**What we need**

A four-rotor camera drone for our inspection crews. They look at roofs, facades and masts, and today they send people up ladders to do it. One person carries the drone from the van, flies it and changes its battery on site.

**Goals**

- Film to either side and straight down while the craft holds its heading.
- Fly again within a minute of landing, with no tools.
- Be safe to handle close up.

**Targets**

- Volume: 20 a year.
- Size with propellers on: 700 × 700 × 330 mm at most, our van shelf.
- Take-off mass: 2.5 kg at most, with battery and camera.
- Hover: 14 minutes on one battery.
- Full thrust: at least twice the weight, for gusts.
- Camera: 100° to each side of straight ahead, and from 15° up to straight down.
- Ground clearance with the camera level: 30 mm.
- Landings: loads up to 3 g.
- Taking out the battery leaves the whole craft dead.
- The hand that arms the craft stays 100 mm below the blades.

**Must work with**

- Our chargers: four-cell 14.8 V lithium packs with XT60 plugs.
- Our 8 mm lens: CS mount (1 inch by 32), 39 mm across, 35 g.
- Our 868 MHz control handsets and 2.4 GHz mesh video network.

**Where it works**

- Outdoors in dry weather, up to 35 °C. Rain stops work.

**Who builds it**

- Our own prototype workshop: printing, light metalwork and electronics.
- There is no composites shop, and only small pieces can be moulded.
- Two technicians assemble and repair the craft with hand tools.

**Design reasoning**

**Lift that fits the shelf**

I start with mass, because everything hangs on it. My planning figure is 2.0 kg. Once the pieces are laid out, the bought units come to about 1.23 kg, and I estimate 1.04 kg for made pieces, screws and wire. So I size for 2.27 kg, or 22.3 N. Twice that is 45 N, and each of four rotors must give over 11 N.

A bought 3110 outrunner of 600 rpm per volt with an 11.5 × 4.8 inch three-blade propeller gives 13 N at 6,900 rpm and 0.24 N·m. Four give 52 N. Hover takes about 4,500 rpm and 0.1 N·m, inside the motor's 0.15 N·m rating.

The motors stand on a 450 mm diagonal, 318 mm from neighbour to neighbour. The blades sweep 292 mm, which leaves 26 mm between tips and a span of 610 mm. The shelf would also take 13 inch propellers on 260 mm arms. They would hover on about a tenth less power, but the free length of arm tube would grow from 112 to 147 mm, and it would bend (147/112)³ = 2.3 times as far. I keep the short arms.

Hover needs 4 × 0.1 N·m × 471 rad/s = 188 W at the shafts. At 75% efficiency that is 17 A, and the electronics add about 1 A. A 6,000 mAh pack used to 80% lasts 6 × 0.8 / 18 h = 16 minutes. Full thrust takes 173 W a shaft, so about 59 A for the four motors at 80% efficiency. The XT60 takes 60 A at most, and the flight controller holds the current there.

**A frame inside, a skin outside**

A printed hull could carry the loads itself. But it needs openings for four arms, two legs, the camera and the battery, and it must come apart for repair. Every opening and seam would cut a load path. I put the loads in two 1.21 mm aluminium plates, 50 mm apart on eight turned posts. At full thrust an arm brings 13 N × 168 mm = 2.2 N·m to its two posts, which the plates take as a pair of 44 N forces.

The hull is then only a skin: 1.2 mm sintered PA12 in four shells, with a ribbed cover over the radios. At 20 a year, printing needs no moulds and gives bosses, lips and seats for nothing extra. The middle shells part at the arms' height, so they close round the arms.

Each arm is a 7/16 inch aluminium tube with a 0.5 mm wall. It leaves its printed carrier 112 mm from the rotor axis, so it sees 13 × 112 = 1,460 N·mm there. With a section modulus of 42 mm³ that is 35 MPa, against a yield of about 275. A solid nylon bar of 21 × 16 mm would be less stiff and over seven times as heavy. The faceted nylon round the tube is a fairing, and a thin bent brace below shares the load. The arms rise 5°, which lifts the rotors 15 mm over the tube's length; the blades pass about 25 mm over the ribbed cover.

**A camera that hangs where we land**

The camera could hang under the middle. There it would block the downward flow sensor and meet the bridge between the legs. Under the chin it leaves the belly free, and its weight and the computer's balance the pack behind.

Two bought hollow-shaft gimbal motors give pan and tilt, with the leads through their shafts. The thick rear wall of the milled case balances the lens. If the 140 g camera sits 0.3 mm off its axis, it asks 0.14 × 9.81 × 0.0003 = 0.0004 N·m, and swinging it adds about 0.001. The tilt motor is rated at 0.027 N·m; I count on 0.015. The pan motor turns about the vertical and has mainly inertia to move, with 0.04 N·m rated, of which I count on 0.03.

The hanger between the motors is 3.42 mm sheet, bent three times. It is 5052, because 6061-T6 tends to crack at a 4.5 mm inside radius in that thickness. Steel pins in it meet lugs that end both ranges. The pan motor's tray hangs on four silicone dampers, with 3 mm of air all round. Nothing may fill that gap, or the hull's vibration reaches the picture.

**Legs that give**

The tilt axis is 64 mm above the ground and the lens hood is 47 mm across, so a level camera clears by 40 mm. Tilted down, the hood's edge comes within 6 mm. Longer legs would cure that, but also add height and weight. Instead the software levels the camera below 1 m and in every automatic landing.

I use no separate dampers: the upper legs are printed nylon and bend. At 3 g each leg takes 33 N, 53 mm outboard of its root, or 1.8 N·m. That gives 8 MPa in the nylon at the knee and 63 MPa in the 5.5 mm square tang of the milled 7075 lower leg. The nylon breaks at about 45 MPa, and 7075-T6 yields at about 500. Both legs plug into one bridge under the lower plate, where their moments cancel.

**Power that leaves with the tray**

A pack strapped under the belly would sit in the camera's way, and one under a lid would have to come out past the blades. A tray that slides in at the tail avoids both. Two finger latches hold it. The mouth is keyed against a tray that is upside down, and the XT60 floats in a holder whose horns find the socket first. Pulling the tray cuts every circuit.

A latching arming button sits under the tail, about 120 mm below the blades. It gates the throttle lines and the gimbal's supply.

Three 18 AWG wires run through each arm tube. The supply pair to the speed controller is twisted, because it passes under the compass, which stands on a mast. The 868 MHz dipole lies in the tail's belly, below the pack. The 2.4 GHz rods are 33 mm long, and their tips stay about 10 mm under the blades at rest.

**Building and opening it**

The frame goes together first, then the flight boards, lower shell, gimbal, nose boards and tail. Legs and finished arms follow, and nose, top and ribbed cover close it. Leads to the puck, nose and cover have slack, so they are plugged in before the shells close. Once the ribbed cover and the upper shell are off, an arm comes away with its screws, its motor plugs and one clamp, reached through the upper plate. Propellers have right-hand or left-hand threads and fit only the motor that tightens them.

**Against the brief**

- Volume: met; the only moulds are for small rubber pieces.
- Size: met, 610 × 610 × 296 mm.
- Mass: estimated at 2.27 kg against 2.5 kg. That margin is too thin for an estimate to prove, so the craft is to be weighed.
- Hover: 16 minutes calculated, to be tested.
- Thrust: 2.3 times the weight calculated, to be tested.
- Camera range: the angles are met, 120° each way, 20° up, 90° down. The view is not met everywhere: sideways and some 30° down, a skid is in the way.
- Ground clearance: met, 40 mm standing. A 3 g landing takes a few millimetres of that, as legs and dampers give.
- 3 g landing: the legs hold on paper; the whole load path is to be tested.
- Battery: met; no tools, and the craft is dead without it. The one-minute change is to be timed.
- Arming distance: met, about 120 mm.
- Safe close up: open. The button gates the rotors and they start only by radio, but the blades have no guards. The buyer must say whether a keep-clear rule will do, or guards must be added.
- Charger, plug and lens: met. Another lens would upset the balance.
- Radios: the bands match; pairing with your handsets and mesh is to be tried.
- Radio range and 35 °C: to be tested.
- Hand tools: building and repair by two technicians are to be tried on the first craft.

Some weak spots stay open. A 1 m/s touchdown would bring some 320 N and about 37 MPa in the nylon knee, close to its strength, so it needs a drop test before release, and a thicker knee if it cracks. The hanger's first mode is estimated at 63 Hz, and hover turns at 75 Hz; the dampers must prove themselves in flight, or the hanger must be made so much stiffer that this mode lies well above 75 Hz. A motor gives an estimated 0.13 mm per newton. Panned sideways and tilted some 30° down, the camera looks at a skid. The brief asks for that view too, so before release either the buyer lets the crew turn the craft for it, or the skids must get out of the picture, which may cost mass or a steady stance. The model still has the skids in that view. The motors are open, so rain and grit stay out of bounds.

design.py (build123d, millimetres) builds the pieces and their assembly, and ends with product, the parts list, where each made piece names the folder of its shop programs. Its other words: bodies: what moves as one, the first standing still; joins: how the copies of a body hold; joints: a tree, each at 0 in the pose drawn; after: joints that move first; holds_by: the pair that keeps a setting, or hand, or load; stops: copies that meet at the end of a range; cables: drawn only; order: each copy with the way it comes from, and how far; show: about six seconds of the product at work; comes_out: pulls right out; limbs: a latch, tab or flap that bends as part of its piece; carries: the load of its use; yearly: how many are made in a year; spec: the ratings, loads, sizes and flows of such a product; drives: what moves each axis; tools: tool points with their payload; balances: it walks, flies, swims or balances. Part 1 of 4:

FILE: design.py
"""Quadrotor camera drone. X points forward, Y left and Z up; the origin lies on the floor under the rotor centre."""

import math
from functools import cache

from build123d import *


UP = (Align.CENTER, Align.CENTER, Align.MIN)
DOWN = (Align.CENTER, Align.CENTER, Align.MAX)
CUT = Mode.SUBTRACT
SIDES = (-1, 1)  # right, left
FAR = 400  # a cut that runs right through
FIT = 0.3  # play of a printed piece, on the diameter
LEAD, EDGE = 0.3, 0.2  # lead-in chamfer, broken edge
PILOT_D, TAPPING_HOLE, TAPPING_HEAD = 1.8, 2.5, 4.6  # for the 2.2 screws that cut their own thread
M25_INSERT, M3_INSERT, M3_CORE, M25_CORE, M2_CORE, M4_CORE = 3.5, 4, 2.5, 2.05, 1.6, 3.3  # holes for inserts and taps
M2_CLOSE, M2_HOLE, M25_HOLE, M3_HOLE, M4_HOLE, M4_HEAD_HOLE = 2.2, 2.4, 2.7, 3.4, 4.5, 7.5


def pairs(*spots):
    """Each spot on the right and on the left."""
    return [(x, side * y) for x, y in spots for side in SIDES]


def corners(length, width, x=0):
    return pairs((x - length / 2, width / 2), (x + length / 2, width / 2))


# Layout
DIAGONAL = 450
ARM_R = DIAGONAL / 2
ARM_ANGLES = (-45, 135, 45, -135)  # rotors 1 to 4: front right, rear left, front left, rear right
BLADE_ANGLES = (94.5, 94.5, 86, 86)

# Hull: x, half width, keel, crown, fullness of the section
HULL = [
    (-166, 38, 174, 235, 2.9),
    (-145, 51, 166, 240, 2.9),
    (-105, 63, 155, 245, 2.9),
    (-58, 65, 147, 248, 2.9),
    (0, 63, 145, 252, 2.9),
    (62, 60, 147, 247, 2.9),
    (110, 53, 152, 234, 2.9),
    (150, 40, 158, 215, 2.8),
    (187, 13, 163, 187, 2.3),
]
TAIL_X, NOSE_X = HULL[0][0], HULL[-1][0]
WALL = 1.2
REAR_SEAM, FRONT_SEAM = -59, 76
SPLIT_Z = 222  # the shells part at the arms' height
SEAM = 0.2
LIP = 4
VENT_XS, VENT_Z, VENT_W, VENT_H = (-68, -41, -12.5), 204.5, 13.5, 13
GRILLE_T, GRILLE_SLOTS, GRILLE_PITCH = 1.6, 4, 2.8
STRIP_Z = (161, 174.5)  # window over each leg mount
BOSS_D, BOSS_HOLE, BOSS_BORE = 7.2, 2.9, 5  # for an M2.5 cap screw
TOP_SCREWS, TOP_SEAT_Z = pairs((-40, 24), (6, 31)), 243.8
FLANK_X, FLANK_ZS, FLANK_SEAT = 37, (217.5, 198), 58.9
TONGUE_W, TONGUE_Y, TONGUE_T = 7, 57.4, 5.5
GUIDE_X = -22  # plain tongues that line up the shells
NOSE_SCREWS, TAIL_SCREWS = pairs((88, 39)), pairs((-85, 34))
BELLY_SEAT = 2.5  # floor of a boss under its screw
EYE_X, EYE_Y, EYE_Z, EYE_D, EYE_L = 178, 21.5, 172, 8, 9
LAMP_D, LAMP_H, LAMP_STEM, LAMP_STEM_L = 10, 4.5, 6, 4
NOSE_LAMP, TAIL_LAMP = (115, 164, -0.5), (-148, 177, 2)  # x and z on the flank, and how far its seat stands out
FLOW_X, FLOW_Z, FLOW_L, FLOW_W, FLOW_LENS = -6, 148.5, 24, 20, 11  # its 42 degree view passes behind the gimbal at every pan
BUZZER_X, BUZZER_D, BUZZER_H, SOUND_HOLE = 20, 14, 7.5, 3  # in the belly
BUTTON_X, BUTTON_D, BUTTON_L, BUTTON_NUT, BUTTON_BOSS = -108, 8, 16, (10, 2), (14, 2)  # arming button under the tail, 125 below the blades
DIPOLE_X, DIPOLE_Z, DIPOLE_D, DIPOLE_HUB = -130, 167, 1.6, (8, 12, 4)  # the receiver's antenna, below the plates and the pack
DIPOLE_ARM, DIPOLE_SPLAY = 80, 45  # each arm is a quarter wave at 868 MHz, swept forward to fit the tail

# Ribbed cover
COVER_X, COVER_W, COVER_Z = (TAIL_X, -52.5), 87, (206, 255.5)
RIB_X, RIB_PITCH, RIBS, RIB_W, RIB_H, RIB_FOOT = -72, -19, 5, 9, 1.5, 246.5
BEACON_X = RIB_X + 2 * RIB_PITCH
COVER_SCREWS, COVER_SEAT_Z = pairs((-62.5, 35)), 252.7
HATCH_X, HATCH_L, HATCH_W = -112, 84, 66  # opening under the cover
LUG_Y, LUG_Z, LUG_W, COVER_POST = 19, 241, 7, 5.6
ANTENNA_ROOT, ANTENNA_SPLAY, ANTENNA_RISE, ANTENNA_D = (-165, 43, 245), 140, 49, 4.2
ANTENNA_L = 33

# Puck
PUCK_X, PUCK_D, PUCK_Z, PUCK_SPLIT, PUCK_TOP = 39, 38.5, 271, 277.5, 281
PUCK_SCREW_R, PUCK_SCREWS, PUCK_SINK = 16, 6, 1.5
PUCK_ROOM, PUCK_FLOOR = 27.6, 1.4
MAST_D, MAST_Z, MAST_SCREW_Y, MAST_FLOOR = 13.5, 247.5, 4.4, 2.5
MAST_WAY = (9.6, 3.8)  # passes the puck's six-way plug

# Frame of two plates
PLATE_T = 1.21
DECK_Z, FRAME_H = 180, 50
KEEL_Z, ROOF_Z, TOP_Z = DECK_Z - PLATE_T, DECK_Z + FRAME_H, DECK_Z + FRAME_H + PLATE_T
POST_IN, POST_OUT = (52, 32), (30, 46)
POSTS = pairs(*[(end * x, y) for end in (-1, 1) for x, y in (POST_IN, POST_OUT)])
STANDOFF_D, STANDOFF_THREAD, STANDOFF_DRILL, POST_D = 5, 7, 9.5, 7.8
CLINCH_HOLE = 4.2
INSERT_L = 4
LOWER_OUTLINE = [(-94, 40), (-62, 40), (-46, 51), (36, 51), (58, 42), (76, 45), (94, 45), (112, 31), (124, 21)]
LOWER_WINDOWS = [(-73, 0, 30, 38), (-37, 0, 24, 36), (0, 0, 26, 36), (39, 0, 28, 36), (91, 0, 36, 24), (84, -25, 22, 10), (84, 25, 22, 10)]
UPPER_OUTLINE = [(-146, 8), (-134, 21), (-84, 21), (-67, 41), (-52, 41), (-33, 51), (33, 51), (58, 35), (58, 26), (47, 21), (41, 10)]
UPPER_WINDOWS = [(0, 0, 20, 36), (-44, 0, 30, 32), (-112, 0, 40, 26), (-10, -38, 18, 14), (-10, 38, 18, 14), (17, -42, 10, 9), (17, 42, 10, 9)]
WIRE_R, WIRE_HOLE = 42, 12  # where the motor wires rise through the upper plate
FLOW_WAY = (17, -37)  # where the belly's leads pass the lower plate
WIRE_BORE, WIRE_FLANGE, WIRE_LIP, WIRE_GROOVE = 8, 16, 2, 1.5  # their grommets
RAIL_Y, RAIL_T, RAIL_H, RAIL_LIP = 25.4, 1.2, 9.5, 1.5
RAIL_X, RAIL_LEDGE, RAIL_RIB = 54, 5, (-97, 166)  # ends of the carriers' rails; the tail's floor; x and foot of the rib under it
RAIL_TIE = (43, 37.5, 12)  # its inner corner and height
WEB_T, WEB_Z = 2.2, 26  # between two posts, round the spar's sleeve
GUSSET_T, GUSSET_R, GUSSET_ZS = 1.8, 79, (3, 35, 42, 49)  # from each post to the stub: foot, tip's edges and head
TRUSS_W, TRUSS_T = 5, 2  # cross brace between the outer posts

# Battery
PACK_X, PACK_L, PACK_W, PACK_H, PACK_SWELL = -42, 140, 46, 40, 2
TRAY_W, TRAY_FLOOR, TRAY_WALL, TRAY_H, TRAY_LEAD = 50, 1.2, 1.6, 7.6, 2
DOOR_W, DOOR_H, DOOR_T = 54, 45, 1.6
LATCH_Z, LATCH_H, LATCH_L, LATCH_T, LATCH_BARB, LATCH_TAB = RAIL_H + 0.5, 23.5, 35, 3, 1.2, 18
LATCH_PLAY, LATCH_GRIP, LATCH_ROOM, LATCH_SWING = 0.3, 2.5, 2.8, 3.5  # behind the barb; finger ridge; gap in the door; degrees
KEY_W, KEY_Z = 47.6, LATCH_Z + LATCH_H + 0.5  # the mouth narrows above the latches, so that it stops a tray that is upside down
PLUG_W, PLUG_H, PLUG_L, PLUG_NOSE, PLUG_POLE, PLUG_LEAD = 15.6, 8.2, 8, 7.5, 3.6, 0.5  # XT60
PLUG_FLANGE, PLUG_SCREW_Y = (2.5, 32, 10), 12.5  # its panel version, with a nut in each ear
HOLDER_T, HOLDER_W, HOLDER_Z, FLEXURE = 3, 41, (3.5, 15), 2  # the plug's holder floats 0.5 each way on two square rods
HORN_T, HORN_H, HORN_LEAD, HORN_PLAY = 1.8, 7, (3.5, 1), 0.15  # its horns find the socket before the plug does
JACK_L, JACK_PINS, JACK_HOLE = 18.3, 16.4, 2.7  # XT60PW, from its mouth
MATE_X = 55
PLUG_X = MATE_X - 1  # the latches catch before the plug bottoms

# Boards
BOARD_T = 1.6
STACK, STACK_HOLE = corners(30.5, 30.5), 3.2  # the usual 30.5 stack
ESC_Z, ESC_W, ESC_CORNER, ESC_PAD_Y = TOP_Z + 2, 54, 33, 9
BOBBIN_D, BOBBIN_H, BOBBIN_STUD, BOBBIN_THREAD, BOBBIN_PLATE = 7, 7, 7, 4, 0.8  # rubber standoffs under the flight controller
FC_Z, FC_L, FC_W = ESC_Z + BOARD_T + BOBBIN_H, 54, 48
POWER_X, POWER_Z, POWER_L, POWER_W = 94, DECK_Z + 5, 64, 64
NOSE_STACK = corners(48, 33)
POWER_PADS, PAD_HOLE = [(-27, 26.5), (-19, 26.5)], 3.75  # minus and plus to the speed controller, soldered side by side
COMPUTER_Z, COMPUTER_L, COMPUTER_W = POWER_Z + BOARD_T + 12, 55, 40
HEAT_Z, HEAT_T, FINS, FIN_T, FIN_PITCH, FIN_H = COMPUTER_Z + BOARD_T + 5, 1.5, 3, 1.2, 4, 6
FAN_Z, FAN_SIDE, FAN_H, FAN_PITCH, FAN_HOLE, FAN_BORE, FAN_HUB, FAN_RAIL = HEAT_Z + HEAT_T + FIN_H, 25, 10, 20, 2.8, 22.6, 14, 5.2
FAN_SCREWS = corners(FAN_PITCH, FAN_PITCH)
RADIO_X, RADIO_L, RADIO_W, RADIO_H, RADIO_EAR = -112, 48, 36, 8, 28
RECEIVER_X, RECEIVER = -72, (13, 22, 4)
INLINE_AT, INLINE = (-76, 17), (11, 5.5, 4.3)  # the beacon's plug, under the hatch
SOCKET_DEPTH, SOCKET_H, SOCKET_SET = 5, 4.25, 0.8  # JST GH, set back from the edge
FC_END, FC_SIDE, POWER_END, POWER_SIDE = (size / 2 - SOCKET_SET for size in (FC_L, FC_W, POWER_L, POWER_W))
# Signal sockets: ways, place of the mouth on the board, and the way it faces.
# On a board, two sockets have the same number of ways only if their supply and ground pins agree.
FC_SOCKETS = {
    "power": (4, (FC_END, -16), 0),
    "puck": (6, (FC_END, 0), 0),
    "computer": (4, (FC_END, 16), 0),
    "esc": (7, (-6, FC_SIDE), 90),
    "belly": (5, (-6, -FC_SIDE), -90),
    "receiver": (4, (-FC_END, -10), 180),
    "tail": (8, (-FC_END, 6), 180),
}
POWER_SOCKETS = {
    "controller": (4, (8, -POWER_SIDE), -90),
    "radio": (3, (8, POWER_SIDE), 90),
    "gimbal": (7, (POWER_END, -7), 0),
    "computer": (6, (POWER_END, 6.5), 0),
    "right lamp": (2, (20, -POWER_SIDE), -90),
    "left lamp": (2, (20, POWER_SIDE), 90),
}

# Arms; s is measured along the spar from the rotor axis
SPAR_Z, ARM_RISE = 235, 5
SPAR_D, SPAR_WALL, SPAR_L, SPAR_END = 11.112, 0.5, 178, 0.5
GUARD_BORE, GUARD_L, SPAR_BUSH_L = 9.3, 1.5, 4  # keep the wires off the spar's ends
CLAMP_R, CLAMP_Y, CLAMP_EAR, CLAMP_JAWS, CLAMP_SLIT, CLAMP_KEY = 52, 9.3, 6.4, (5.5, 4.5), 1.6, 3.5  # grips the spar's inner end
SOCKET_S, SOCKET_L, SOCKET_D, SOCKET_WALL, SOCKET_END, SOCKET_DROP = -128, 33, 32, 1, 1.2, 4
SOCKET_SCREWS, SOCKET_EDGE = (8, 23), 0.5  # from the socket's inner end; chamfer
SPIGOT_D, SPIGOT_L, SPIGOT_WALL, SPIGOT_WEB = SOCKET_D - 2 * SOCKET_WALL - FIT, 15.8, 1.3, 6.4
PASS_X, PASS_Y, PASS_Z = (-79, -68), (58, 65.5), (214, 227.5)  # where the tail slides past a spigot
ARM_S, TIP_S = SOCKET_S + SOCKET_L, -17
ARM_ROOT, ARM_TIP = (26, 21, -1.4), (20.5, 15.8, 0)  # width, height, offset from the spar
ARM_HOLLOW = 0.78  # of its length; the rest is bonded on the spar
STUB, STUB_S, SLEEVE_D = (22, 17.5, -1.2), -157, 14.2
BRACE_D, BRACE_WALL, BRACE_R, BRACE_SLOPE, BRACE_FLAT, BRACE_EYE = 5, 0.5, 15, 14.5, 9, 4.5
BRACE_X, BRACE_HOLE = -4, 3.2  # the outer eye, from the rotor axis
SPAR_PIN = BRACE_X - 0.5
WIRE_D = 2.3  # 18 AWG silicone

# Pod
POD_Z, POD_D, POD_STEP, POD_NECK, POD_H, POD_SEAT = 226, 46, 10.5, 41.5, 19.5, 1
POD_WALL, POD_DECK, POD_RIB, POD_RIB_END, POD_CORNER, POD_RECESS = 1, 2, 13.2, 1, 3, (9, 2.6)
POD_BORE, POD_SCALLOP = 11.2, 5.8  # for the spar; for a motor screw's head

# Motor, a bought outrunner of size 3110, from the face of its base
MOTOR_Z = POD_Z + POD_H - POD_SEAT
MOTOR_CIRCLE = 25  # the usual four M3
MOTOR_SCREWS = corners(MOTOR_CIRCLE / math.sqrt(2), MOTOR_CIRCLE / math.sqrt(2))
BASE_D, BASE_H = 33, 7
BASE_FLOOR, BASE_RIM, AIR_R, AIR_D = 4, 1, 11.2, 7.8
TUBE_D, TUBE_H, SHAFT_D, SHAFT_END = 12, 22, 4, (7, 1.5)  # the shaft ends in its clip under the base
STATOR_Z, STATOR_D, STATOR_H, SLOTS, COIL_END = 11, 31, 10, 12, 2.3
AIR_GAP, POLES, MAGNET_T, MAGNET_W = 0.3, 14, 1.4, 5.6  # N42SH magnets
RING_Z, RING_H, RING_T = 9.8, 13, 1.2
RING_ID = STATOR_D + 2 * (AIR_GAP + MAGNET_T)
RING_OD = RING_ID + 2 * RING_T
BELL_Z, BELL_D, BELL_SHOULDER, BELL_CROWN, BELL_TOP = 8, 39.5, 26.5, 31, 30.8
BELL_CEILING = (14.3, 29.2)  # radius and height
HUB_D, VENT_R, VENT_D, BELL_VENTS = 8, 10.5, 6, 6
WINDOWS, WINDOW_Z, WINDOW_H, WINDOW_CUT, WINDOW_R = 8, 10.5, 15, 12, 23.3  # the air leaves them above the ring
SEAT_D, SEAT_Z, STUD_D, STUD_L = 14, 32.3, 6, 19
PROP_HUB_D, PROP_HUB_H, PROP_POCKETS = 31, 6.7, (10.5, 7.5, 5.2)  # radius, diameter and depth of its six hollows
# Blade: radius, chord, pitch angle, height over the seat, lead, thickness
BLADE = [
    (14, 13, 19, 3.2, -1.5, 3.4),
    (22, 18, 25, 2.4, -3.5, 3.2),
    (45, 26, 20, 3, -7.5, 2.6),
    (75, 29, 14.5, 5.4, -8.5, 2.1),
    (105, 27, 10, 8.6, -5.5, 1.6),
    (130, 20, 7.5, 12.3, 1, 1.2),
    (145, 10, 7, 14.6, 9.5, 0.9),
]
BLADES, BLADE_EDGE, CAMBER = 3, 0.5, 0.035
NUT_FLANGE, NUT_FLANGE_H, NUT_AF, NUT_H = 17, 3.8, 12, 10.3

# Landing gear
SKID_Y, SKID_Z, SKID_D, SKID_WALL, SKID_L = 95, 15, 15.875, 0.6, 292
CAP_L, CAP_TIP, CAP_PLUG = 13, 12, 9
CAP_HOLLOW, CAP_END = (9.6, 7.6), 3.5
PAD_X, PAD_D, PAD_H = 88, 16, 10
CORE_L, CORE_SEAT, CORE_EDGE = 15, 3.5, 0.5  # plug inside the skid
LEG_Y, KNEE_Z, LEG_W, LEG_T, LEG_CHAMFER, LEG_BOW = 42, 114.5, 11, 10, 2.2, 4
TANG, TANG_L, TANG_R = 5.5, 21, 2.9  # the knee is thick enough to land on
KNEE_PIN_Z, KNEE_PIN_D, KNEE_PIN_HOLE = 128, 2.5, 2.48
FOOT_THREAD, FOOT_DRILL = 10, 13.5
THIGH = [(120, 0, 12.5), (128, -0.6, 13.8), (135, -2.5, 16), (142, -6.9, 17), (150, -14.6, 18.8), (159, -21, 20)]  # z, x, length
THIGH_W, THIGH_CHAMFER = 12, 2.6  # the nylon thighs are the springs of the landing gear
LEG_WAY_X, LEG_WAY_L = -18.2, 27  # slot in the belly
MOUNT_X, MOUNT_L, MOUNT_Z = -19.5, 50, THIGH[-1][0]
MOUNT_FACE = [(49.5, MOUNT_Z), (55.2, 167), (58, 173), (58, KEEL_Z)]
MOUNT_Y, MOUNT_SPAN, MOUNT_BACK = 33.5, 34, 33
MOUNT_SCREWS = corners(MOUNT_SPAN, 2 * MOUNT_Y, MOUNT_X)
BRIDGE_W, BRIDGE_T = 18, 1.6  # the I-beam between the two legs
TENON_H, TENON_WALL, TENON_SCREW, TENON_Z, TENON_SEAT = 16, 2.5, 4, 168, 52.2  # the thigh runs on into the mount at its full section
TENON_X, TENON_L = THIGH[-1][1:]

# Gimbal
PAN_X, PAN_POSE = 83, -32
PAN_RANGE, TILT_RANGE = (-123, 123), (-23, 93)  # from stop to stop; the driver keeps 3 degrees off them
STOP_D, STOP_HOLE, STOP_LUG = 2.5, 2.48, 4  # a dowel pin in the hanger swings between two lugs
PAN_STOP_R, PAN_STOP_AT, PAN_STOP_L, PAN_LUG_H = 16, 75, 20, 6.5
TILT_STOP_R, TILT_STOP_AT, TILT_STOP_L, TILT_LUG_H = 14.5, 180, 10, 3.5
CHIN_X, CHIN_L, CHIN_W, CHIN_Z, CHIN_TOP = 81, 78, 62, 145.5, 166
CHIN_SWAY = 3  # room all round the chin tray, which swings on its dampers clear of the hull
DAMPERS, DAMPER_HOLE, DAMPER_BORE, DAMPER_LIP = corners(40, 48, PAN_X + 1), 6.5, 3, 1.5
PIN_HEAD, PIN_NECK, PIN_SLACK = 7.4, 2.1, 1.5  # safety pins, which hang free in two dampers
PAN_Z, PAN_D, PAN_H = 140, 28, 15
PAN_HOLES, PAN_LEADS = 12, -10  # square of M2 holes; where the wires leave
TILT_X, TILT_Z = 6, 64  # through the camera's centre of mass
TILT_D, TILT_H, TILT_HOLES = 23, 13, 10  # the motor on the camera's far side
LID_T, LID_SPIGOT, WELL, WELL_WALL, WELL_FLOOR = 1.2, 1.5, 5.6, 1, 1.5  # it is sunk in the camera's lid
LINER_L, LINER_BORE = 12, 4.5
HOLLOW, PILOT_H = 5, 1.5  # bore of both gimbal motors, and the shaft's end that centres their load
DRIVER_X, DRIVER_L, DRIVER_W, DRIVER_Z = 56, 22, 32, CHIN_Z + 6.6
HANGER_T, HANGER_R, HANGER_LEAN = 3.42, 4.5, 35  # sheet, inside radius of its bends, slope of the strut from the vertical
HANGER_X, HANGER_BACK = -2.5, -35.5  # where the first bend begins; inner face of the upright
HANGER_SLOT, HANGER_SLOT_END, STOP_EAR = HOLLOW + 1.1, 6.5, 7  # way for the leads, and how far down the strut it ends
YOKE_H, YOKE_HOLE, YOKE_BUSH = 20, 8, (7, 3.4)  # the bush keeps the leads off the edge
CASE_X, CASE_W, CASE_H = (-28, 20), 44, 41
CASE_WALL, CASE_CORNER, CASE_SCREW = 1, 8.5, 2.2
CASE_BACK = (6, 12)  # the rear wall, at the top and at the bottom: it balances lens and ribs
GYRO_X, GYRO = -8, (14, 12, 2.6)  # the gimbal's own motion sensor
CASE_RIB_X, CASE_RIB_PITCH, CASE_RIBS, CASE_RIB_W, CASE_RIB_H, CASE_RIB_L = -18.5, 10, 4, 3.6, 3, 36
CASE_LAMP, CASE_LAMP_D, CASE_LAMP_HOLE = (5, 11.5), 5, 3.1
MOUNT_RING, MOUNT_HOLE, SENSOR_DEPTH = 28, 28.1, 9.5  # CS mount, 12.5 from flange to sensor
MODULE_FLANGE, MODULE_SCREWS = (29, 24, 3), corners(25.2, 20)
LENS_D, LENS_RING, LENS_NECK, GLASS_X, GLASS_D = 39, (35.5, 38), 44, 48, 33.5
FILTER_D, FILTER_PITCH, FILTER_L, FILTER_RELIEF = 37, 0.75, 4, (36, 1.3)  # filter thread M37 x 0.75
HOOD_X, HOOD_D, HOOD_BACK, HOOD_RIM, HOOD_LAND = 59, 47, 39.5, 0.9, 1

CASE_SCREWS = corners(CASE_X[1] - CASE_X[0] - 2 * CASE_SCREW, CASE_H - 2 * CASE_SCREW, sum(CASE_X) / 2)
PACK_Z = DECK_Z + TRAY_FLOOR
MATE_Z = POWER_Z + BOARD_T + PLUG_H / 2
HOLDER_X, HORN_X = PLUG_X - PLUG_L + PLUG_FLANGE[0], PLUG_X + PLUG_NOSE + 0.5 + HORN_LEAD[0]
YOKE_Y = CASE_W / 2 - WELL + TILT_H
CLAMP_Z = SPAR_Z - (ARM_R - CLAMP_R) * math.tan(math.radians(ARM_RISE))
CLAMPS = [Rot(0, 0, angle) * Pos(CLAMP_R, side * CLAMP_Y, CLAMP_Z) for angle, side in zip(ARM_ANGLES, (1, 1, -1, -1))]  # on the side of the inner post
SPAR_FRAME = Pos(ARM_R, 0, SPAR_Z) * Rot(0, -ARM_RISE, 0)  # of an arm that points along x
ANTENNA_WAY = Vector(math.cos(math.radians(ANTENNA_RISE)), 0, math.sin(math.radians(ANTENNA_RISE))).rotate(Axis.Z, ANTENNA_SPLAY)


def facing(point, way):
    """A place whose z axis points that way."""
    return Location(Plane(point, z_dir=way))


def flat(spots, z):
    return [(x, y, z) for x, y in spots]


def hexagon(width, height, offset, grow=0):
    """Section of an arm: flat on top, with a crease along each side."""
    w, h = width / 2 + 1.15 * grow, height / 2 + grow
    with BuildSketch() as section:
        Polygon(*[(u, v + offset) for u, v in ((w, 0), (w / 2, h), (-w / 2, h), (-w, 0), (-w / 2, -h), (w / 2, -h))], align=None)
        fillet(section.vertices(), 2 + grow)
    return section.sketch


# The hull's surface
def hull_row(x):
    """Half width, keel, crown and fullness at x, on smooth curves through the rows."""
    k = max(0, min(len(HULL) - 2, sum(row[0] <= x for row in HULL) - 1))
    step = HULL[k + 1][0] - HULL[k][0]
    t = (x - HULL[k][0]) / step

    def slope(i, j):
        if i in (0, len(HULL) - 1):
            a, b, inner = (0, 1, 1) if i == 0 else (i - 1, i, i - 1)
            return 2 * (HULL[b][j] - HULL[a][j]) / (HULL[b][0] - HULL[a][0]) - slope(inner, j)
        before, after = HULL[i][0] - HULL[i - 1][0], HULL[i + 1][0] - HULL[i][0]
        return ((HULL[i][j] - HULL[i - 1][j]) / before * after + (HULL[i + 1][j] - HULL[i][j]) / after * before) / (before + after)

    return [(1 + 2 * t) * (1 - t) ** 2 * HULL[k][j] + t * t * (3 - 2 * t) * HULL[k + 1][j] + step * t * (1 - t) * ((1 - t) * slope(k, j) - t * slope(k + 1, j)) for j in range(1, 5)]


def hull_side(x, z):
    """Half width of the hull at that height."""
    half, keel, crown, n = hull_row(x)
    return half * (1 - abs((2 * z - keel - crown) / (crown - keel)) ** n) ** (1 / n)


def on_flank(x, z, side):
    """A place on the flank whose z axis points outward."""
    normal = (hull_side(x - 0.5, z) - hull_side(x + 0.5, z), side, hull_side(x, z - 0.5) - hull_side(x, z + 0.5))
    return facing((x, side * hull_side(x, z), z), normal)


def hull_section(x, inset=0):
    """The hull's section at x, drawn in by a wall's thickness."""
    (half, keel, crown, n), behind, ahead = hull_row(x), hull_row(x - 0.5), hull_row(x + 0.5)
    side, below, above = (inset * math.hypot(1, b - a) for a, b in zip(behind[:3], ahead[:3]))
    half, keel, crown = half - side, keel + below, crown - above
    points = []
    for k in range(32):
        u, v = math.sin(k * math.pi / 16), -math.cos(k * math.pi / 16)
        reach = (abs(u) ** n + abs(v) ** n) ** (-1 / n)
        points.append(Vector(x, half * u * reach, (keel + crown) / 2 + (crown - keel) / 2 * v * reach))
    return Wire([Edge.make_spline(points, periodic=True, parameters=list(range(33)))])


@cache
def hull(inset=0):
    """The teardrop, or with an inset the room inside it."""
    start, length = TAIL_X + inset, NOSE_X - TAIL_X - 2 * inset
    return Solid.make_loft([hull_section(start + length * k / 18, inset) for k in range(19)])


def slab(x0, x1, z0=0, z1=FAR):
    return Solid.make_box(x1 - x0, FAR, z1 - z0, Plane((x0, -FAR / 2, z0)))


def lip(x, way):
    """The ring on which the nose or tail enters the middle shells, and its root in the wall."""
    inside = hull_section(x, 2 * WALL + FIT)
    with BuildPart() as ring:
        extrude(Face(hull_section(x, WALL + FIT), [inside]), LIP, dir=(way, 0, 0))
        extrude(Face(hull_section(x, 0.6 * WALL), [inside]), WALL, dir=(-way, 0, 0))
    return ring.part


def arm_openings():
    """Ways for the four stubs through the hull."""
    width, height, offset = STUB
    with BuildPart() as opening:
        extrude(Plane.YZ.offset(STUB_S - 6) * hexagon(*STUB, FIT), SOCKET_S - STUB_S + 6)
        with Locations(((STUB_S - 6 + SOCKET_S) / 2, 0, offset + 0.6)):
            Box(SOCKET_S - STUB_S + 6, width + FIT, 4)
    return [Rot(0, 0, angle) * SPAR_FRAME * opening.part for angle in ARM_ANGLES]


def vent_openings():
    with BuildPart() as openings:
        with Locations(*[(x, side * hull_side(x, VENT_Z), VENT_Z) for x in VENT_XS for side in SIDES]):
            Box(VENT_W, 8, VENT_H)
    return openings.part


def chin_opening():
    with BuildPart() as opening:
        with Locations((CHIN_X, 0, CHIN_Z - 5)):
            Box(CHIN_L + 2 * CHIN_SWAY, CHIN_W + 2 * CHIN_SWAY, CHIN_TOP - CHIN_Z + 5, align=UP)
    return opening.part


def lamp_seats(spot):
    x, z, proud = spot
    return [on_flank(x, z, side) * Pos(0, 0, proud) for side in SIDES]


def button_seat():
    behind, keel, ahead = (hull_row(BUTTON_X + step)[1] for step in (-0.5, 0, 0.5))
    return facing((BUTTON_X, 0, keel), (ahead - behind, 0, -1))


def rail_section(foot, ledge=0):
    """The left rail of the battery bay, from the deck: a wall with a lip over the tray's edge, and a floor if there is no plate."""
    with BuildSketch() as section:
        Polygon((RAIL_Y, foot), (RAIL_Y + RAIL_T, foot), (RAIL_Y + RAIL_T, RAIL_H), (RAIL_Y - RAIL_LIP, RAIL_H), (RAIL_Y - RAIL_LIP, TRAY_H + FIT), (RAIL_Y, TRAY_H + FIT), align=None)
        if ledge:
            with Locations((RAIL_Y, 0)):
                Rectangle(ledge, -foot, align=Align.MAX)
    return section.sketch


def antenna_seats():
    x, y, z = ANTENNA_ROOT
    return [facing((x, side * y, z), (ANTENNA_WAY.X, side * ANTENNA_WAY.Y, ANTENNA_WAY.Z)) for side in SIDES]


def flank_seats():
    return [facing((FLANK_X, side * FLANK_SEAT, z), (0, side, 0)) for z in FLANK_ZS for side in SIDES]


def eye_seats():
    return [facing((EYE_X, side * EYE_Y, EYE_Z), (1, 0, 0)) for side in SIDES]


def lug_seats():
    return [facing((TAIL_X, side * LUG_Y, LUG_Z), (-1, 0, 0)) for side in SIDES]


# Shells
def make_upper_shell():
    with BuildPart() as room:
        add(hull(WALL))
        with Locations(*flat(TOP_SCREWS, TOP_Z)):
            Cylinder(BOSS_D / 2, 40, align=UP, mode=CUT)
        with Locations((PUCK_X, 0, MAST_Z - MAST_FLOOR)):
            Cylinder(MAST_D / 2 + 1.6, 20, align=UP, mode=CUT)
        with Locations(*flat(pairs((FLANK_X, TONGUE_Y - TONGUE_T + 10), (GUIDE_X, hull_side(GUIDE_X, SPLIT_Z) + 6.5)), SPLIT_Z - 1)):
            Box(TONGUE_W, 20, 20, align=UP, mode=CUT)  # roots of the tongues
    with BuildPart() as shell:
        add(hull())
        add(slab(REAR_SEAM + SEAM, FRONT_SEAM - SEAM, SPLIT_Z + SEAM), mode=Mode.INTERSECT)
        add(room.part, mode=CUT)
        with Locations(*flat(pairs((FLANK_X, TONGUE_Y - TONGUE_T / 2)), SPLIT_Z + 1)):
            Box(TONGUE_W, TONGUE_T, SPLIT_Z + 5 - FLANK_ZS[1], align=DOWN)
        with Locations(*flat(pairs((GUIDE_X, hull_side(GUIDE_X, SPLIT_Z) - 2.6)), SPLIT_Z + 1)):
            Box(TONGUE_W, 1.8, LIP + 1, align=DOWN)
        add(arm_openings(), mode=CUT)
        with Locations(*flank_seats()):
            Cylinder(PILOT_D / 2, 10, align=DOWN, mode=CUT)
        with Locations(*flat(TOP_SCREWS, TOP_SEAT_Z)):
            Cylinder(BOSS_BORE / 2, 20, align=UP, mode=CUT)
            Cylinder(BOSS_HOLE / 2, 20, align=DOWN, mode=CUT)
        with Locations((PUCK_X, 0, MAST_Z)):
            Cylinder((MAST_D + FIT) / 2, 20, align=UP, mode=CUT)
            with Locations(*pairs((0, MAST_SCREW_Y))):
                Cylinder(TAPPING_HOLE / 2, 10, mode=CUT)
            Box(MAST_D + 6, MAST_WAY[1], 5, align=DOWN, mode=CUT)  # way for the puck's lead
    return shell.part


def make_lower_shell():
    with BuildPart() as room:
        add(hull(WALL))
        with Locations(*flat(MOUNT_SCREWS, MOUNT_Z)):
            Cylinder(BOSS_D / 2, 30, align=DOWN, mode=CUT)
        with Locations((FLOW_X, 0, FLOW_Z)):
            Box(FLOW_L - 4, FLOW_W - 2, 10, align=DOWN, mode=CUT)
        with Locations((BUZZER_X, 0, FLOW_Z)):
            Cylinder(BUZZER_D / 2, 10, align=DOWN, mode=CUT)
        with Locations(*flat(pairs((FLANK_X, TONGUE_Y + 0.2 + 5)), FLANK_ZS[1] - 4)):
            Box(TONGUE_W, 10, 40, align=UP, mode=CUT)  # pads against the upper shell's tongues
    with BuildPart() as shell:
        add(hull())
        add(slab(REAR_SEAM + SEAM, FRONT_SEAM - SEAM, 0, SPLIT_Z), mode=Mode.INTERSECT)
        add(room.part, mode=CUT)
        add([*arm_openings(), vent_openings(), chin_opening()], mode=CUT)
        with Locations(*flat(pairs((MOUNT_X, MOUNT_FACE[0][0] + 10)), STRIP_Z[0])):
            Box(MOUNT_L, 20, STRIP_Z[1] - STRIP_Z[0], align=UP, mode=CUT)
        with Locations(*flat(pairs((LEG_WAY_X, LEG_Y)), MOUNT_Z)):
            Box(LEG_WAY_L, THIGH_W + 2 * FIT, 20, align=DOWN, mode=CUT)  # ways for the legs
        with Locations(*flat(MOUNT_SCREWS, MOUNT_Z - BELLY_SEAT)):
            Cylinder(BOSS_BORE / 2, 20, align=DOWN, mode=CUT)
            Cylinder(BOSS_HOLE / 2, 10, mode=CUT)
        with Locations(*flank_seats()):
            Cylinder(TAPPING_HEAD / 2, 10, align=UP, mode=CUT)
            Cylinder(TAPPING_HOLE / 2, 10, mode=CUT)
        with Locations((FLOW_X, 0, FLOW_Z)):
            Cylinder((FLOW_LENS + FIT) / 2, 20, mode=CUT)
        with Locations((BUZZER_X, 0, FLOW_Z)):
            Cylinder(SOUND_HOLE / 2, 20, mode=CUT)
    return shell.part


def make_nose():
    with BuildPart() as room:
        add(hull(WALL))
        with Locations(*flat(NOSE_SCREWS, KEEL_Z)):
            Cylinder(BOSS_D / 2, 40, align=DOWN, mode=CUT)
        with Locations(*lamp_seats(NOSE_LAMP)):
            Cylinder(LAMP_D / 2 + 1.2, 2 * LAMP_STEM_L - 2, mode=CUT)
    with BuildPart() as nose:
        add(hull())
        add(slab(FRONT_SEAM, FAR), mode=Mode.INTERSECT)
        add(room.part, mode=CUT)
        add(lip(FRONT_SEAM, -1))
        with Locations(*eye_seats()):
            Cylinder(EYE_D / 2 + 1.4, EYE_L + 8, align=DOWN)
            Cylinder((EYE_D + FIT) / 2, EYE_L + 1, align=DOWN, mode=CUT)
            Cylinder((EYE_D + FIT) / 2, 6, align=UP, mode=CUT)
            Cylinder(2.2, EYE_L + 12, align=DOWN, mode=CUT)
        add([*arm_openings(), chin_opening()], mode=CUT)
        with Locations(*flat(NOSE_SCREWS, KEEL_Z - BELLY_SEAT)):
            Cylinder(BOSS_BORE / 2, 40, align=DOWN, mode=CUT)
            Cylinder(BOSS_HOLE / 2, 10, mode=CUT)
        with Locations(*lamp_seats(NOSE_LAMP)):
            Cylinder((LAMP_D + FIT) / 2, 5, align=UP, mode=CUT)
            Cylinder((LAMP_STEM + FIT) / 2, 10, mode=CUT)
    return nose.part


def make_tail():
    with BuildPart() as room:
        add(hull(WALL))
        with Locations(*flat(TAIL_SCREWS, KEEL_Z)):
            Cylinder(BOSS_D / 2, 40, align=DOWN, mode=CUT)
        with Locations(*flat(COVER_SCREWS, TOP_Z)):
            Cylinder(COVER_POST / 2, 30, align=UP, mode=CUT)
        with Locations((DIPOLE_X, 0, DIPOLE_Z)):
            Box(*DIPOLE_HUB[:2], 20, align=DOWN, mode=CUT)
    deck, (rib_x, rib_foot) = LOWER_OUTLINE[0][0] - 0.5, RAIL_RIB
    with BuildPart() as guide:  # from the mouth to the lower plate, and over it to the carriers' rails
        extrude(Plane.YZ.offset(TAIL_X) * rail_section(-PLATE_T, RAIL_LEDGE), deck - TAIL_X)
        extrude(Plane.YZ.offset(deck) * rail_section(FIT), -RAIL_X - 2 * FIT - deck)
        with BuildSketch(Plane.YZ.offset(rib_x)):
            Polygon((RAIL_Y, -PLATE_T), (HULL[3][1], rib_foot - DECK_Z), (HULL[3][1], RAIL_H), (RAIL_Y, RAIL_H), align=None)
        extrude(amount=WALL)
        mirror(about=Plane.XZ)
    with BuildPart() as tail:
        add(hull())
        add(slab(-FAR, REAR_SEAM), mode=Mode.INTERSECT)
        with Locations(*flat(pairs((TAIL_X + WALL + 0.2 + 3, LUG_Y)), LUG_Z + 3.5)):
            Box(6, LUG_W, 14, align=DOWN)  # lugs for the cover's rear screws
        with Locations(*flat(COVER_SCREWS, COVER_SEAT_Z - 4)):
            Cylinder(COVER_POST / 2, 8, align=DOWN)
        add(room.part, mode=CUT)
        add(lip(REAR_SEAM, 1))
        with Locations(*lamp_seats(TAIL_LAMP)):
            Cylinder(LAMP_D / 2 - 0.5, LAMP_STEM_L, align=DOWN)
        with Locations(button_seat()):
            Cylinder(BUTTON_BOSS[0] / 2, BUTTON_BOSS[1], align=DOWN)
            Cylinder((BUTTON_D + FIT) / 2, 10, mode=CUT)
        add([*arm_openings(), vent_openings()], mode=CUT)
        with Locations(*[Rot(0, 0, angle) * SPAR_FRAME * facing((SOCKET_S - FIT, 0, -SOCKET_DROP), (1, 0, 0)) for angle in ARM_ANGLES[1::2]]):
            Cylinder(SOCKET_D / 2 + FIT, SOCKET_L, align=UP, mode=CUT)
        with Locations(*flat(pairs((sum(PASS_X) / 2, sum(PASS_Y) / 2)), sum(PASS_Z) / 2 - FIT)):
            Box(*[b - a + 2 * FIT for a, b in (PASS_X, PASS_Y, PASS_Z)], mode=CUT)
        with BuildSketch(Plane.XY.offset(ROOF_Z)):
            with Locations((HATCH_X, 0)):
                RectangleRounded(HATCH_L, HATCH_W, 12)
        extrude(amount=30, mode=CUT)
        with Locations((TAIL_X, 0, DECK_Z)):  # mouth of the battery bay
            Box(8, 2 * RAIL_Y, KEY_Z, align=UP, mode=CUT)
            Box(8, KEY_W, TRAY_FLOOR + PACK_H + PACK_SWELL, align=UP, mode=CUT)
        add(Pos(0, 0, DECK_Z) * guide.part & hull(WALL / 2))
        with Locations(*flat(TAIL_SCREWS, KEEL_Z - BELLY_SEAT)):
            Cylinder(BOSS_BORE / 2, 40, align=DOWN, mode=CUT)
            Cylinder(BOSS_HOLE / 2, 10, mode=CUT)
        with Locations(*flat(COVER_SCREWS, ROOF_Z)):
            Cylinder(BOSS_HOLE / 2, 30, align=UP, mode=CUT)
        with Locations(*lug_seats()):
            Cylinder(PILOT_D / 2, 10, align=DOWN, mode=CUT)
        with Locations(*lamp_seats(TAIL_LAMP)):
            Cylinder((LAMP_STEM + FIT) / 2, 12, mode=CUT)
    return tail.part


def make_ribbed_cover():
    length, middle, top = COVER_X[1] - COVER_X[0], sum(COVER_X) / 2, COVER_Z[1]
    ribs = [(RIB_X + k * RIB_PITCH, 0, top + RIB_H) for k in range(RIBS)]
    with BuildPart() as cover:
        with Locations((middle, 0, top)):
            Box(length, COVER_W, top - COVER_Z[0], align=DOWN)
        with Locations(*ribs):
            Box(RIB_W, COVER_W + 2, top + RIB_H - RIB_FOOT, align=DOWN)
        with Locations((middle, 0, top - WALL)):
            Box(length - 2 * WALL, COVER_W - 2 * WALL, 60, align=DOWN, mode=CUT)
        with Locations(*[(x, y, z - WALL) for x, y, z in ribs]):
            Box(RIB_W - 2 * WALL, COVER_W - 2 * WALL, 3, align=DOWN, mode=CUT)
        with Locations(*flat(COVER_SCREWS, top)):
            Cylinder(BOSS_D / 2, top - COVER_SEAT_Z + 4, align=DOWN)
        with Locations(*antenna_seats()):
            Cylinder(3.4, 6, align=DOWN)
        add(hull(-SEAM), mode=CUT)
        with Locations(*flat(COVER_SCREWS, COVER_SEAT_Z)):
            Cylinder(BOSS_BORE / 2, 10, align=UP, mode=CUT)
            Cylinder(BOSS_HOLE / 2, 10, mode=CUT)
        with Locations(*antenna_seats()):
            Cylinder(M3_INSERT / 2, 4 * INSERT_L, align=DOWN, mode=CUT)
            Cylinder(ANTENNA_D / 2 + 0.4, 10, align=UP, mode=CUT)
        with Locations(*lug_seats()):
            Cylinder(TAPPING_HOLE / 2, 6, mode=CUT)
        with Locations((BEACON_X, 0, top)):
            Cylinder((LAMP_STEM + FIT) / 2, 10, mode=CUT)
    return cover.part


def make_vent_grille():
    with BuildPart() as grille:
        with BuildSketch():
            Rectangle(VENT_W - 0.2, VENT_H - 0.2)
            with GridLocations(GRILLE_PITCH, 0, GRILLE_SLOTS, 1):
                SlotOverall(VENT_H - 3, 1.2, rotation=90, mode=CUT)
        extrude(amount=-GRILLE_T)
    return grille.part


def make_mast():
    """Mast and the puck's dish, from the foot."""
    dish = PUCK_Z - MAST_Z
    with BuildPart() as mast:
        with Locations((0, 0, dish)):
            Cylinder(PUCK_D / 2, PUCK_SPLIT - PUCK_Z, align=UP)
        fillet(mast.edges().sort_by(Axis.Z)[0], 1)
        Cylinder(MAST_D / 2, dish, align=UP)
        chamfer(mast.edges().sort_by(Axis.Z)[0], LEAD)
        with Locations((0, 0, dish + PUCK_FLOOR)):
            Cylinder(PUCK_ROOM / 2, 10, align=UP, mode=CUT)
            with PolarLocations(PUCK_SCREW_R, PUCK_SCREWS):
                Cylinder(PILOT_D / 2, 10, align=UP, mode=CUT)
        Box(*MAST_WAY, FAR, mode=CUT)
        with Locations(*pairs((0, MAST_SCREW_Y))):
            Cylinder(PILOT_D / 2, 8.5, align=UP, mode=CUT)
    return mast.part


def make_puck_lid():
    height = PUCK_TOP - PUCK_SPLIT
    with BuildPart() as lid:
        Cylinder(PUCK_D / 2, height, align=UP)
        fillet(lid.edges().sort_by(Axis.Z)[-1], 0.8)
        Cylinder(PUCK_ROOM / 2 - 1, height - WALL, align=UP, mode=CUT)
        with Locations((0, 0, height)):
            with PolarLocations(PUCK_SCREW_R, PUCK_SCREWS):
                CounterBoreHole(TAPPING_HOLE / 2, TAPPING_HEAD / 2, PUCK_SINK)
    return lid.part


# Frame
def plate(outline, windows, holes):
    with BuildSketch() as blank:
        Polygon(*[(x, -y) for x, y in outline], *reversed(outline), align=None)
        fillet(blank.vertices(), 3)
        for x, y, length, width in windows:
            with Locations((x, y)):
                RectangleRounded(length, width, 4, mode=CUT)
        for d, spots in holes:
            with Locations(*spots):
                Circle(d / 2, mode=CUT)
    return blank.sketch


LOWER_NUTS = NOSE_SCREWS + TAIL_SCREWS
NOSE_NUTS = [(POWER_X + x, y) for x, y in NOSE_STACK]
RADIO_SCREWS = [(RADIO_X + end * RADIO_EAR, 0) for end in (-1, 1)]
WIRE_WAYS = corners(WIRE_R * math.sqrt(2), WIRE_R * math.sqrt(2))
UPPER_NUTS = TOP_SCREWS + COVER_SCREWS + RADIO_SCREWS


def make_lower_plate():
    holes = [(M3_HOLE, POSTS + MOUNT_SCREWS), (CLINCH_HOLE, LOWER_NUTS + NOSE_NUTS), (DAMPER_HOLE, DAMPERS), (WIRE_HOLE, [FLOW_WAY])]
    with BuildPart() as lower:
        extrude(plate(LOWER_OUTLINE, LOWER_WINDOWS, holes), PLATE_T)
    return lower.part


def make_upper_plate():
    keys = [(at.position.X, at.position.Y) for at in CLAMPS]  # the key reaches the spars' clamps through these
    holes = [(M3_HOLE, POSTS), (CLINCH_HOLE, UPPER_NUTS + STACK), (WIRE_HOLE, WIRE_WAYS), (CLAMP_KEY, keys)]
    with BuildPart() as upper:
        extrude(plate(UPPER_OUTLINE, UPPER_WINDOWS, holes), PLATE_T)
    return upper.part


def make_standoff():
    with BuildPart() as standoff:
        Cylinder(STANDOFF_D / 2, FRAME_H, align=UP)
        chamfer(standoff.edges().filter_by(GeomType.CIRCLE), EDGE)
        with Locations(facing((0, 0, 0), (0, 0, 1)), facing((0, 0, FRAME_H), (0, 0, -1))):
            Cylinder(1.5, STANDOFF_THREAD, align=UP, mode=CUT)
            Cylinder(M3_CORE / 2, STANDOFF_DRILL, align=UP, mode=CUT)
    return standoff.part


def socket_seats(x, radius):
    """Screw places on both sides of a socket whose axis is x."""
    return [facing((x, side * radius, 0), (0, side, 0)) for side in SIDES]


def spigot(keel):
    """The ribbed plug that fills half a socket, along x from its closed end; with a keel for the brace's screw."""
    with BuildPart() as plug:
        with BuildSketch(Plane.YZ):
            Circle(SPIGOT_D / 2)
        extrude(amount=SPIGOT_L)
        chamfer(plug.edges().filter_by(GeomType.CIRCLE), LEAD)
        with BuildSketch(Plane.YZ.offset(SPIGOT_WALL)):
            Circle(SPIGOT_D / 2 - SPIGOT_WALL)
            Rectangle(SPIGOT_D, SPIGOT_WEB, mode=CUT)
            with Locations((0, SOCKET_DROP)):
                Circle(SLEEVE_D / 2, mode=CUT)
            with Locations((0, -SPIGOT_D / 4)):
                Rectangle(SPIGOT_WEB if keel else SPIGOT_WALL, SPIGOT_D / 2, mode=CUT)
        extrude(amount=SPIGOT_L, mode=CUT)
    return plug.part


def make_arm_carrier():
    """Holds the two left arms between the plates and guides the battery; turned round, it is the right one."""
    with BuildPart() as stub:  # in the spar's frame
        extrude(Plane.YZ.offset(STUB_S) * hexagon(*STUB), SOCKET_S - STUB_S)
        with BuildSketch(Plane.YZ.offset(-SPAR_L - GUARD_L)):
            Circle(SLEEVE_D / 2)
        extrude(amount=STUB_S + SPAR_L + GUARD_L + SPAR_END)
    frames = [Pos(0, 0, -DECK_Z) * Rot(0, 0, angle) * SPAR_FRAME for angle in ARM_ANGLES[1:3]]
    clamps = [(Pos(0, 0, -DECK_Z) * at, side) for at, side in zip(CLAMPS[1:3], (1, -1))]
    posts = [(x, y) for x, y in POSTS if y > 0]
    with BuildPart() as spigots:
        with Locations(*[frame * Pos(SOCKET_S, 0, -SOCKET_DROP) for frame in frames]):
            add(spigot(keel=True))
        Box(FAR, 2 * PASS_Y[1], PASS_Z[0] - DECK_Z, align=UP, mode=CUT)
    with BuildPart() as carrier:
        with BuildSketch():
            with Locations(*posts):
                Circle(POST_D / 2)
        extrude(amount=FRAME_H)
        with BuildSketch(Plane.XY.offset(WEB_Z)):
            for end in (-1, 1):
                a, b = Vector(end * POST_IN[0], POST_IN[1]), Vector(end * POST_OUT[0], POST_OUT[1])
                SlotCenterPoint((a + b) / 2, a, WEB_T)
        extrude(amount=FRAME_H - WEB_Z)
        with BuildSketch(Plane.XZ.offset(-POST_OUT[1])):
            with Locations((0, FRAME_H / 2)):
                for end in (-1, 1):
                    SlotCenterPoint((0, 0), (end * POST_OUT[0], FRAME_H / 2 - TRUSS_W), TRUSS_W)
        extrude(amount=TRUSS_T / 2, both=True)
        for x, y in posts:
            reach = Vector(math.copysign(1, x), 1).normalized() * GUSSET_R - Vector(x, y)
            with BuildSketch(Plane((x, y, 0), x_dir=reach, z_dir=reach.cross(Vector(0, 0, 1)))):
                Polygon(*zip((0, reach.length, reach.length, 0), GUSSET_ZS), align=None)
            extrude(amount=GUSSET_T / 2, both=True)
        extrude(Plane.YZ * rail_section(0), RAIL_X, both=True)
        with BuildSketch():
            Polygon((RAIL_X, RAIL_Y), (RAIL_X, POST_IN[1]), (RAIL_TIE[0], RAIL_TIE[1]), (RAIL_TIE[0], RAIL_Y), align=None)  # ties the rail to the inner post
            mirror(about=Plane.YZ)
        extrude(amount=RAIL_TIE[2])
        with Locations(*frames):
            add(stub.part)
        add(spigots.part)
        for clamp, side in clamps:
            with BuildSketch(Plane(clamp).offset(-CLAMP_JAWS[0])):
                SlotCenterPoint((0, -side * 2), (0, 0), CLAMP_EAR)
            extrude(amount=sum(CLAMP_JAWS))
        with Locations(*posts):
            Cylinder((STANDOFF_D + FIT) / 2, FAR, mode=CUT)
        for frame in frames:
            with Locations(frame * facing((-SPAR_L, 0, 0), (1, 0, 0))):
                Cylinder((SPAR_D + FIT) / 2, 80, align=UP, mode=CUT)
                Cylinder(GUARD_BORE / 2, 2 * GUARD_L, align=DOWN, mode=CUT)
            extrude(frame * (Plane.YZ.offset(STUB_S + 2) * hexagon(*STUB, -SPIGOT_WALL)), SOCKET_S - STUB_S - 3, mode=CUT)
            axis = frame * Pos(SOCKET_S + SOCKET_SCREWS[0], 0, -SOCKET_DROP)
            with Locations(*[axis * seat for seat in socket_seats(0, SPIGOT_D / 2)], axis * facing((0, 0, -SPIGOT_D / 2), (0, 0, -1))):
                Cylinder(M3_INSERT / 2, 2 * INSERT_L + 4, mode=CUT)
        for clamp, side in clamps:
            with Locations(clamp):
                Cylinder(M25_INSERT / 2, CLAMP_JAWS[0], align=DOWN, mode=CUT)
                Cylinder(BOSS_HOLE / 2, CLAMP_JAWS[1], align=UP, mode=CUT)
                with Locations((0, 0, CLAMP_JAWS[1])):
                    Cylinder(BOSS_BORE / 2, 5, align=UP, mode=CUT)
                with Locations((CLAMP_EAR / 2, -side * 1.5, 0)):
                    Box(2 * CLAMP_EAR, CLAMP_Y + 1, CLAMP_SLIT, align=(Align.MAX, Align.CENTER, Align.CENTER), mode=CUT)
                    Box(0.8, CLAMP_Y + 1, SLEEVE_D + 1, mode=CUT)  # frees the jaws
    return carrier.part

def make_battery_tray():
    """Slides in at the tail; its origin is on the deck at the tail's face."""
    pack, holder, horn, mate = PACK_X - TAIL_X, HOLDER_X - TAIL_X, HORN_X - TAIL_X, MATE_Z - DECK_Z
    half, stop, cheek = TRAY_W / 2, pack + PACK_L / 2 + FIT, PLUG_W / 2 + HORN_PLAY
    with BuildPart() as tray:
        with Locations((-SEAM, 0, 0)):
            Box(SEAM + stop + TRAY_WALL + TRAY_LEAD, TRAY_W, TRAY_H, align=(Align.MIN, Align.CENTER, Align.MIN))
        chamfer(tray.edges().group_by(Axis.X)[-1], TRAY_LEAD)
        with Locations((pack, 0, TRAY_FLOOR)):
            Box(PACK_L + 2 * FIT, TRAY_W - 2 * TRAY_WALL, PACK_H, align=UP, mode=CUT)
            with GridLocations(PACK_L / 3, 0, 3, 1):
                Box(PACK_L / 3 - 10, TRAY_W - 20, 10, mode=CUT)
        bay = pack - PACK_L / 2 - FIT - TRAY_WALL
        with Locations((bay / 2, 0, 0)):
            Box(bay, TRAY_W - 2 * TRAY_WALL - 4, 20, mode=CUT)
            with Locations((0, 0, TRAY_FLOOR)):
                Box(bay, TRAY_W - 2 * TRAY_WALL, 20, align=UP, mode=CUT)
        with Locations((bay + TRAY_WALL / 2, 0, 0)):
            Box(TRAY_WALL, TRAY_W, LATCH_Z + LATCH_H, align=UP)  # stop behind the pack
        with Locations((stop + TRAY_WALL / 2, 0, 0)):
            Box(TRAY_WALL, HOLDER_W, mate + FLEXURE, align=UP)  # stop ahead of it
        with Locations(*flat(pairs(((stop + holder) / 2, (HOLDER_W - FLEXURE) / 2)), mate)):
            Box(holder - stop, FLEXURE, FLEXURE)
        with Locations((holder + HOLDER_T / 2, 0, HOLDER_Z[0])):
            Box(HOLDER_T, HOLDER_W, HOLDER_Z[1] - HOLDER_Z[0], align=UP)
        with BuildSketch(Plane.XY.offset(mate)):
            Polygon((holder, cheek), (horn - HORN_LEAD[0], cheek), (horn, cheek + HORN_LEAD[1]), (horn, cheek + HORN_T), (holder, cheek + HORN_T), align=None)
            mirror(about=Plane.XZ)
        extrude(amount=HORN_H / 2, both=True)
        with Locations((stop, 0, mate - PLUG_H / 2 - 0.1)):
            Box(2 * (horn - stop), 2 * cheek, PACK_H, align=UP, mode=CUT)  # plug and leads drop in with the pack
        with Locations(*[facing((holder, side * PLUG_SCREW_Y, mate), (1, 0, 0)) for side in SIDES]):
            Cylinder(BOSS_HOLE / 2, HOLDER_T, align=UP, mode=CUT)
        with BuildSketch(Plane.YZ.offset(-SEAM)):
            with Locations((0, DOOR_H / 2 - 1)):
                RectangleRounded(DOOR_W, DOOR_H, 3)
            with Locations(*[(side * half, LATCH_Z + LATCH_H / 2) for side in SIDES]):
                Rectangle(2 * (LATCH_T + LATCH_ROOM), LATCH_H + 1.2, mode=CUT)
        extrude(amount=-DOOR_T)
        with Locations(*pairs(((LATCH_L + bay) / 2, half - LATCH_T / 2))):
            Box(bay - LATCH_L, LATCH_T, LATCH_Z + LATCH_H, align=UP)
        with BuildSketch(Plane.XY.offset(LATCH_Z)):
            barb, catch = RAIL_Y + LATCH_BARB, WALL + LATCH_PLAY
            Polygon(
                (-LATCH_TAB, half - LATCH_T), (LATCH_L, half - LATCH_T), (LATCH_L, half), (catch + 6, half), (catch + 1, barb), (catch, barb), (catch, half),
                (2 * LATCH_GRIP - LATCH_TAB, half), (LATCH_GRIP - LATCH_TAB, half + LATCH_GRIP), (-LATCH_TAB, half + LATCH_GRIP), align=None,
            )
            mirror(about=Plane.XZ)
        extrude(amount=LATCH_H)
        with Locations(*flat(pairs((0, RAIL_Y)), TRAY_H)):
            Box(pack, 2 * (RAIL_LIP + FIT), LATCH_Z - TRAY_H, align=(Align.MIN, Align.CENTER, Align.MIN), mode=CUT)  # ways for the rails' lips
    return tray.part


# Arms
def make_arm():
    """Faceted fairing round the spar, in the spar's frame."""
    back = ARM_S - SOCKET_END
    with BuildPart() as arm:
        loft([Plane.YZ.offset(back) * hexagon(*ARM_ROOT), Plane.YZ.offset(TIP_S) * hexagon(*ARM_TIP)])
        with Locations(Pos(back, 0, -SOCKET_DROP) * Rot(0, 0, 180)):
            add(spigot(keel=False))
        waist = [root + (tip - root) * ARM_HOLLOW for root, tip in zip(ARM_ROOT, ARM_TIP)]
        loft([Plane.YZ.offset(back + 1) * hexagon(*ARM_ROOT, -WALL), Plane.YZ.offset(back + (TIP_S - back) * ARM_HOLLOW) * hexagon(*waist, -WALL)], mode=CUT)
        with Locations(facing((0, 0, 0), (1, 0, 0))):
            Cylinder((SPAR_D + FIT) / 2, FAR, mode=CUT)
        with Locations(SPAR_FRAME.inverse() * Pos(ARM_R, 0, POD_Z + POD_STEP + 0.1)):
            Cylinder(POD_D / 2 + 0.1, 20, align=DOWN, mode=CUT)
            Cylinder(POD_NECK / 2 + 0.1, 20, mode=CUT)
        with Locations(*[Pos(SOCKET_S, 0, -SOCKET_DROP) * seat for seat in socket_seats(SOCKET_SCREWS[1], SPIGOT_D / 2)]):
            Cylinder(M3_INSERT / 2, 2 * INSERT_L + 4, mode=CUT)
    return arm.part


def make_spar():
    """Along x, from the outer end inward."""
    with BuildPart() as spar:
        with BuildSketch(Plane.YZ.offset(SPAR_END)):
            Circle(SPAR_D / 2)
            Circle(SPAR_D / 2 - SPAR_WALL, mode=CUT)
        extrude(amount=-SPAR_L)
        with Locations((SPAR_PIN, 0, 0)):
            Cylinder(M3_HOLE / 2, SPAR_D, align=DOWN, mode=CUT)  # the brace's screw pins it
    return spar.part


def socket_window():
    """Opening for the arm in the socket's end wall."""
    width, height, offset = ARM_ROOT
    return hexagon(width, height, offset + SOCKET_DROP, 0.15)


def make_socket():
    """Sleeve that couples an arm to its stub, along x from the open end."""
    outer, inner = SOCKET_D / 2, SOCKET_D / 2 - SOCKET_WALL
    with BuildPart() as socket:
        with BuildSketch():
            Polygon((0, inner + LEAD), (0, outer), (SOCKET_L - SOCKET_EDGE, outer), (SOCKET_L, outer - SOCKET_EDGE), (SOCKET_L, 0), (SOCKET_L - SOCKET_END, 0), (SOCKET_L - SOCKET_END, inner), (LEAD, inner), align=None)
        revolve(axis=Axis.X)
        extrude(Plane.YZ.offset(SOCKET_L) * socket_window(), -SOCKET_END, mode=CUT)
        with Locations(*[seat for x in SOCKET_SCREWS for seat in socket_seats(x, outer)], facing((SOCKET_SCREWS[0], 0, -outer), (0, 0, -1))):
            Cylinder(M3_HOLE / 2, 6, mode=CUT)
    return socket.part


def brace_run():
    """The brace's centre line in the plane of its arm: inner end, two corners, outer end."""
    under = -SOCKET_DROP - (SOCKET_D + BRACE_D) / 2
    start = (SPAR_FRAME * Pos(SOCKET_S + SOCKET_SCREWS[0] - BRACE_EYE, 0, under)).position
    first = (SPAR_FRAME * Pos(ARM_S + 1.5, 0, under)).position
    level = POD_Z - BRACE_D / 2
    second = Vector(first.X + (level - first.Z) / math.tan(math.radians(BRACE_SLOPE)), 0, level)
    return [p - start for p in (start, first, second, Vector(ARM_R + BRACE_X + BRACE_EYE, 0, level))], start


def make_brace():
    """Thin tube with a pressed eye at each end, from the inner end."""
    run, _ = brace_run()
    ways = [(run[1] - run[0]).normalized(), (run[2] - run[3]).normalized()]
    ends = [Plane(p, x_dir=(0, way.X / abs(way.X), 0), z_dir=way) for p, way in zip((run[0], run[3]), ways)]
    wide, neck = math.pi * (BRACE_D - BRACE_WALL) / 2 + BRACE_WALL, 1.2 * BRACE_D
    with BuildPart() as brace:
        with BuildLine() as line:
            FilletPolyline(run[0] + ways[0] * (BRACE_FLAT + neck), run[1], run[2], run[3] + ways[1] * (BRACE_FLAT + neck), radius=BRACE_R)
        with BuildSketch(ends[0].offset(BRACE_FLAT + neck)):
            Circle(BRACE_D / 2)
            Circle(BRACE_D / 2 - BRACE_WALL, mode=CUT)
        sweep(path=line.wire())
        for end in ends:
            with BuildSketch(end.offset(BRACE_FLAT), mode=Mode.PRIVATE) as pressed:
                with Locations((0, BRACE_D / 2 - BRACE_WALL)):
                    SlotOverall(wide, 2 * BRACE_WALL)
            extrude(pressed.sketch, -BRACE_FLAT)
            rings = [end.offset(BRACE_FLAT + neck * k / 4) * pressed_section(k / 4, wide) for k in range(5)]
            loft(rings, ruled=True)
            with Locations(end.location * facing((0, 0, BRACE_EYE), (0, 1, 0))):
                Cylinder(BRACE_HOLE / 2, 10, mode=CUT)
    return brace.part


def pressed_section(t, wide):
    """The brace's section between flat (0) and round (1)."""
    thick = 2 * BRACE_WALL + (BRACE_D - 2 * BRACE_WALL) * t
    with BuildSketch() as section:
        with Locations((0, (BRACE_D - thick) / 2)):
            SlotOverall(max(wide + (BRACE_D - wide) * t, thick + 0.01), thick)
    return section.sketch


def pod_pocket(diameter):
    """The hollow under the pod's deck, round the rib that holds the spar."""
    with BuildSketch() as pocket:
        Circle(diameter / 2 - POD_WALL)
        with Locations((POD_RIB_END - POD_D / 2, 0)):
            Rectangle(POD_D, POD_RIB, mode=CUT)
        fillet(pocket.vertices().group_by(Axis.X)[0], POD_CORNER)
        fillet(pocket.vertices().filter_by(lambda v: abs(v.X - POD_RIB_END) < 0.01), 0.5)
        with Locations(*MOTOR_SCREWS[:2]):
            Circle(POD_SCALLOP / 2)
    return pocket.sketch


POD_PROFILE = [(POD_D / 2 - 0.5, 0), (POD_D / 2, 0.5), (POD_D / 2, POD_STEP - 1), (POD_D / 2 - 1, POD_STEP), (POD_NECK / 2, POD_STEP), (POD_NECK / 2, POD_H - 1.2), (POD_NECK / 2 - 1.2, POD_H)]
POD_POCKETS = [(POD_D, POD_STEP - 1.5), (POD_NECK, POD_H - POD_SEAT - POD_DECK)]  # outside diameter and depth
POD_SEAT_D = BASE_D + 0.1
POD_BORE_END = Pos(-ARM_R, 0, -POD_Z) * SPAR_FRAME * facing((POD_RIB_END + 1.5, 0, 0), (1, 0, 0))
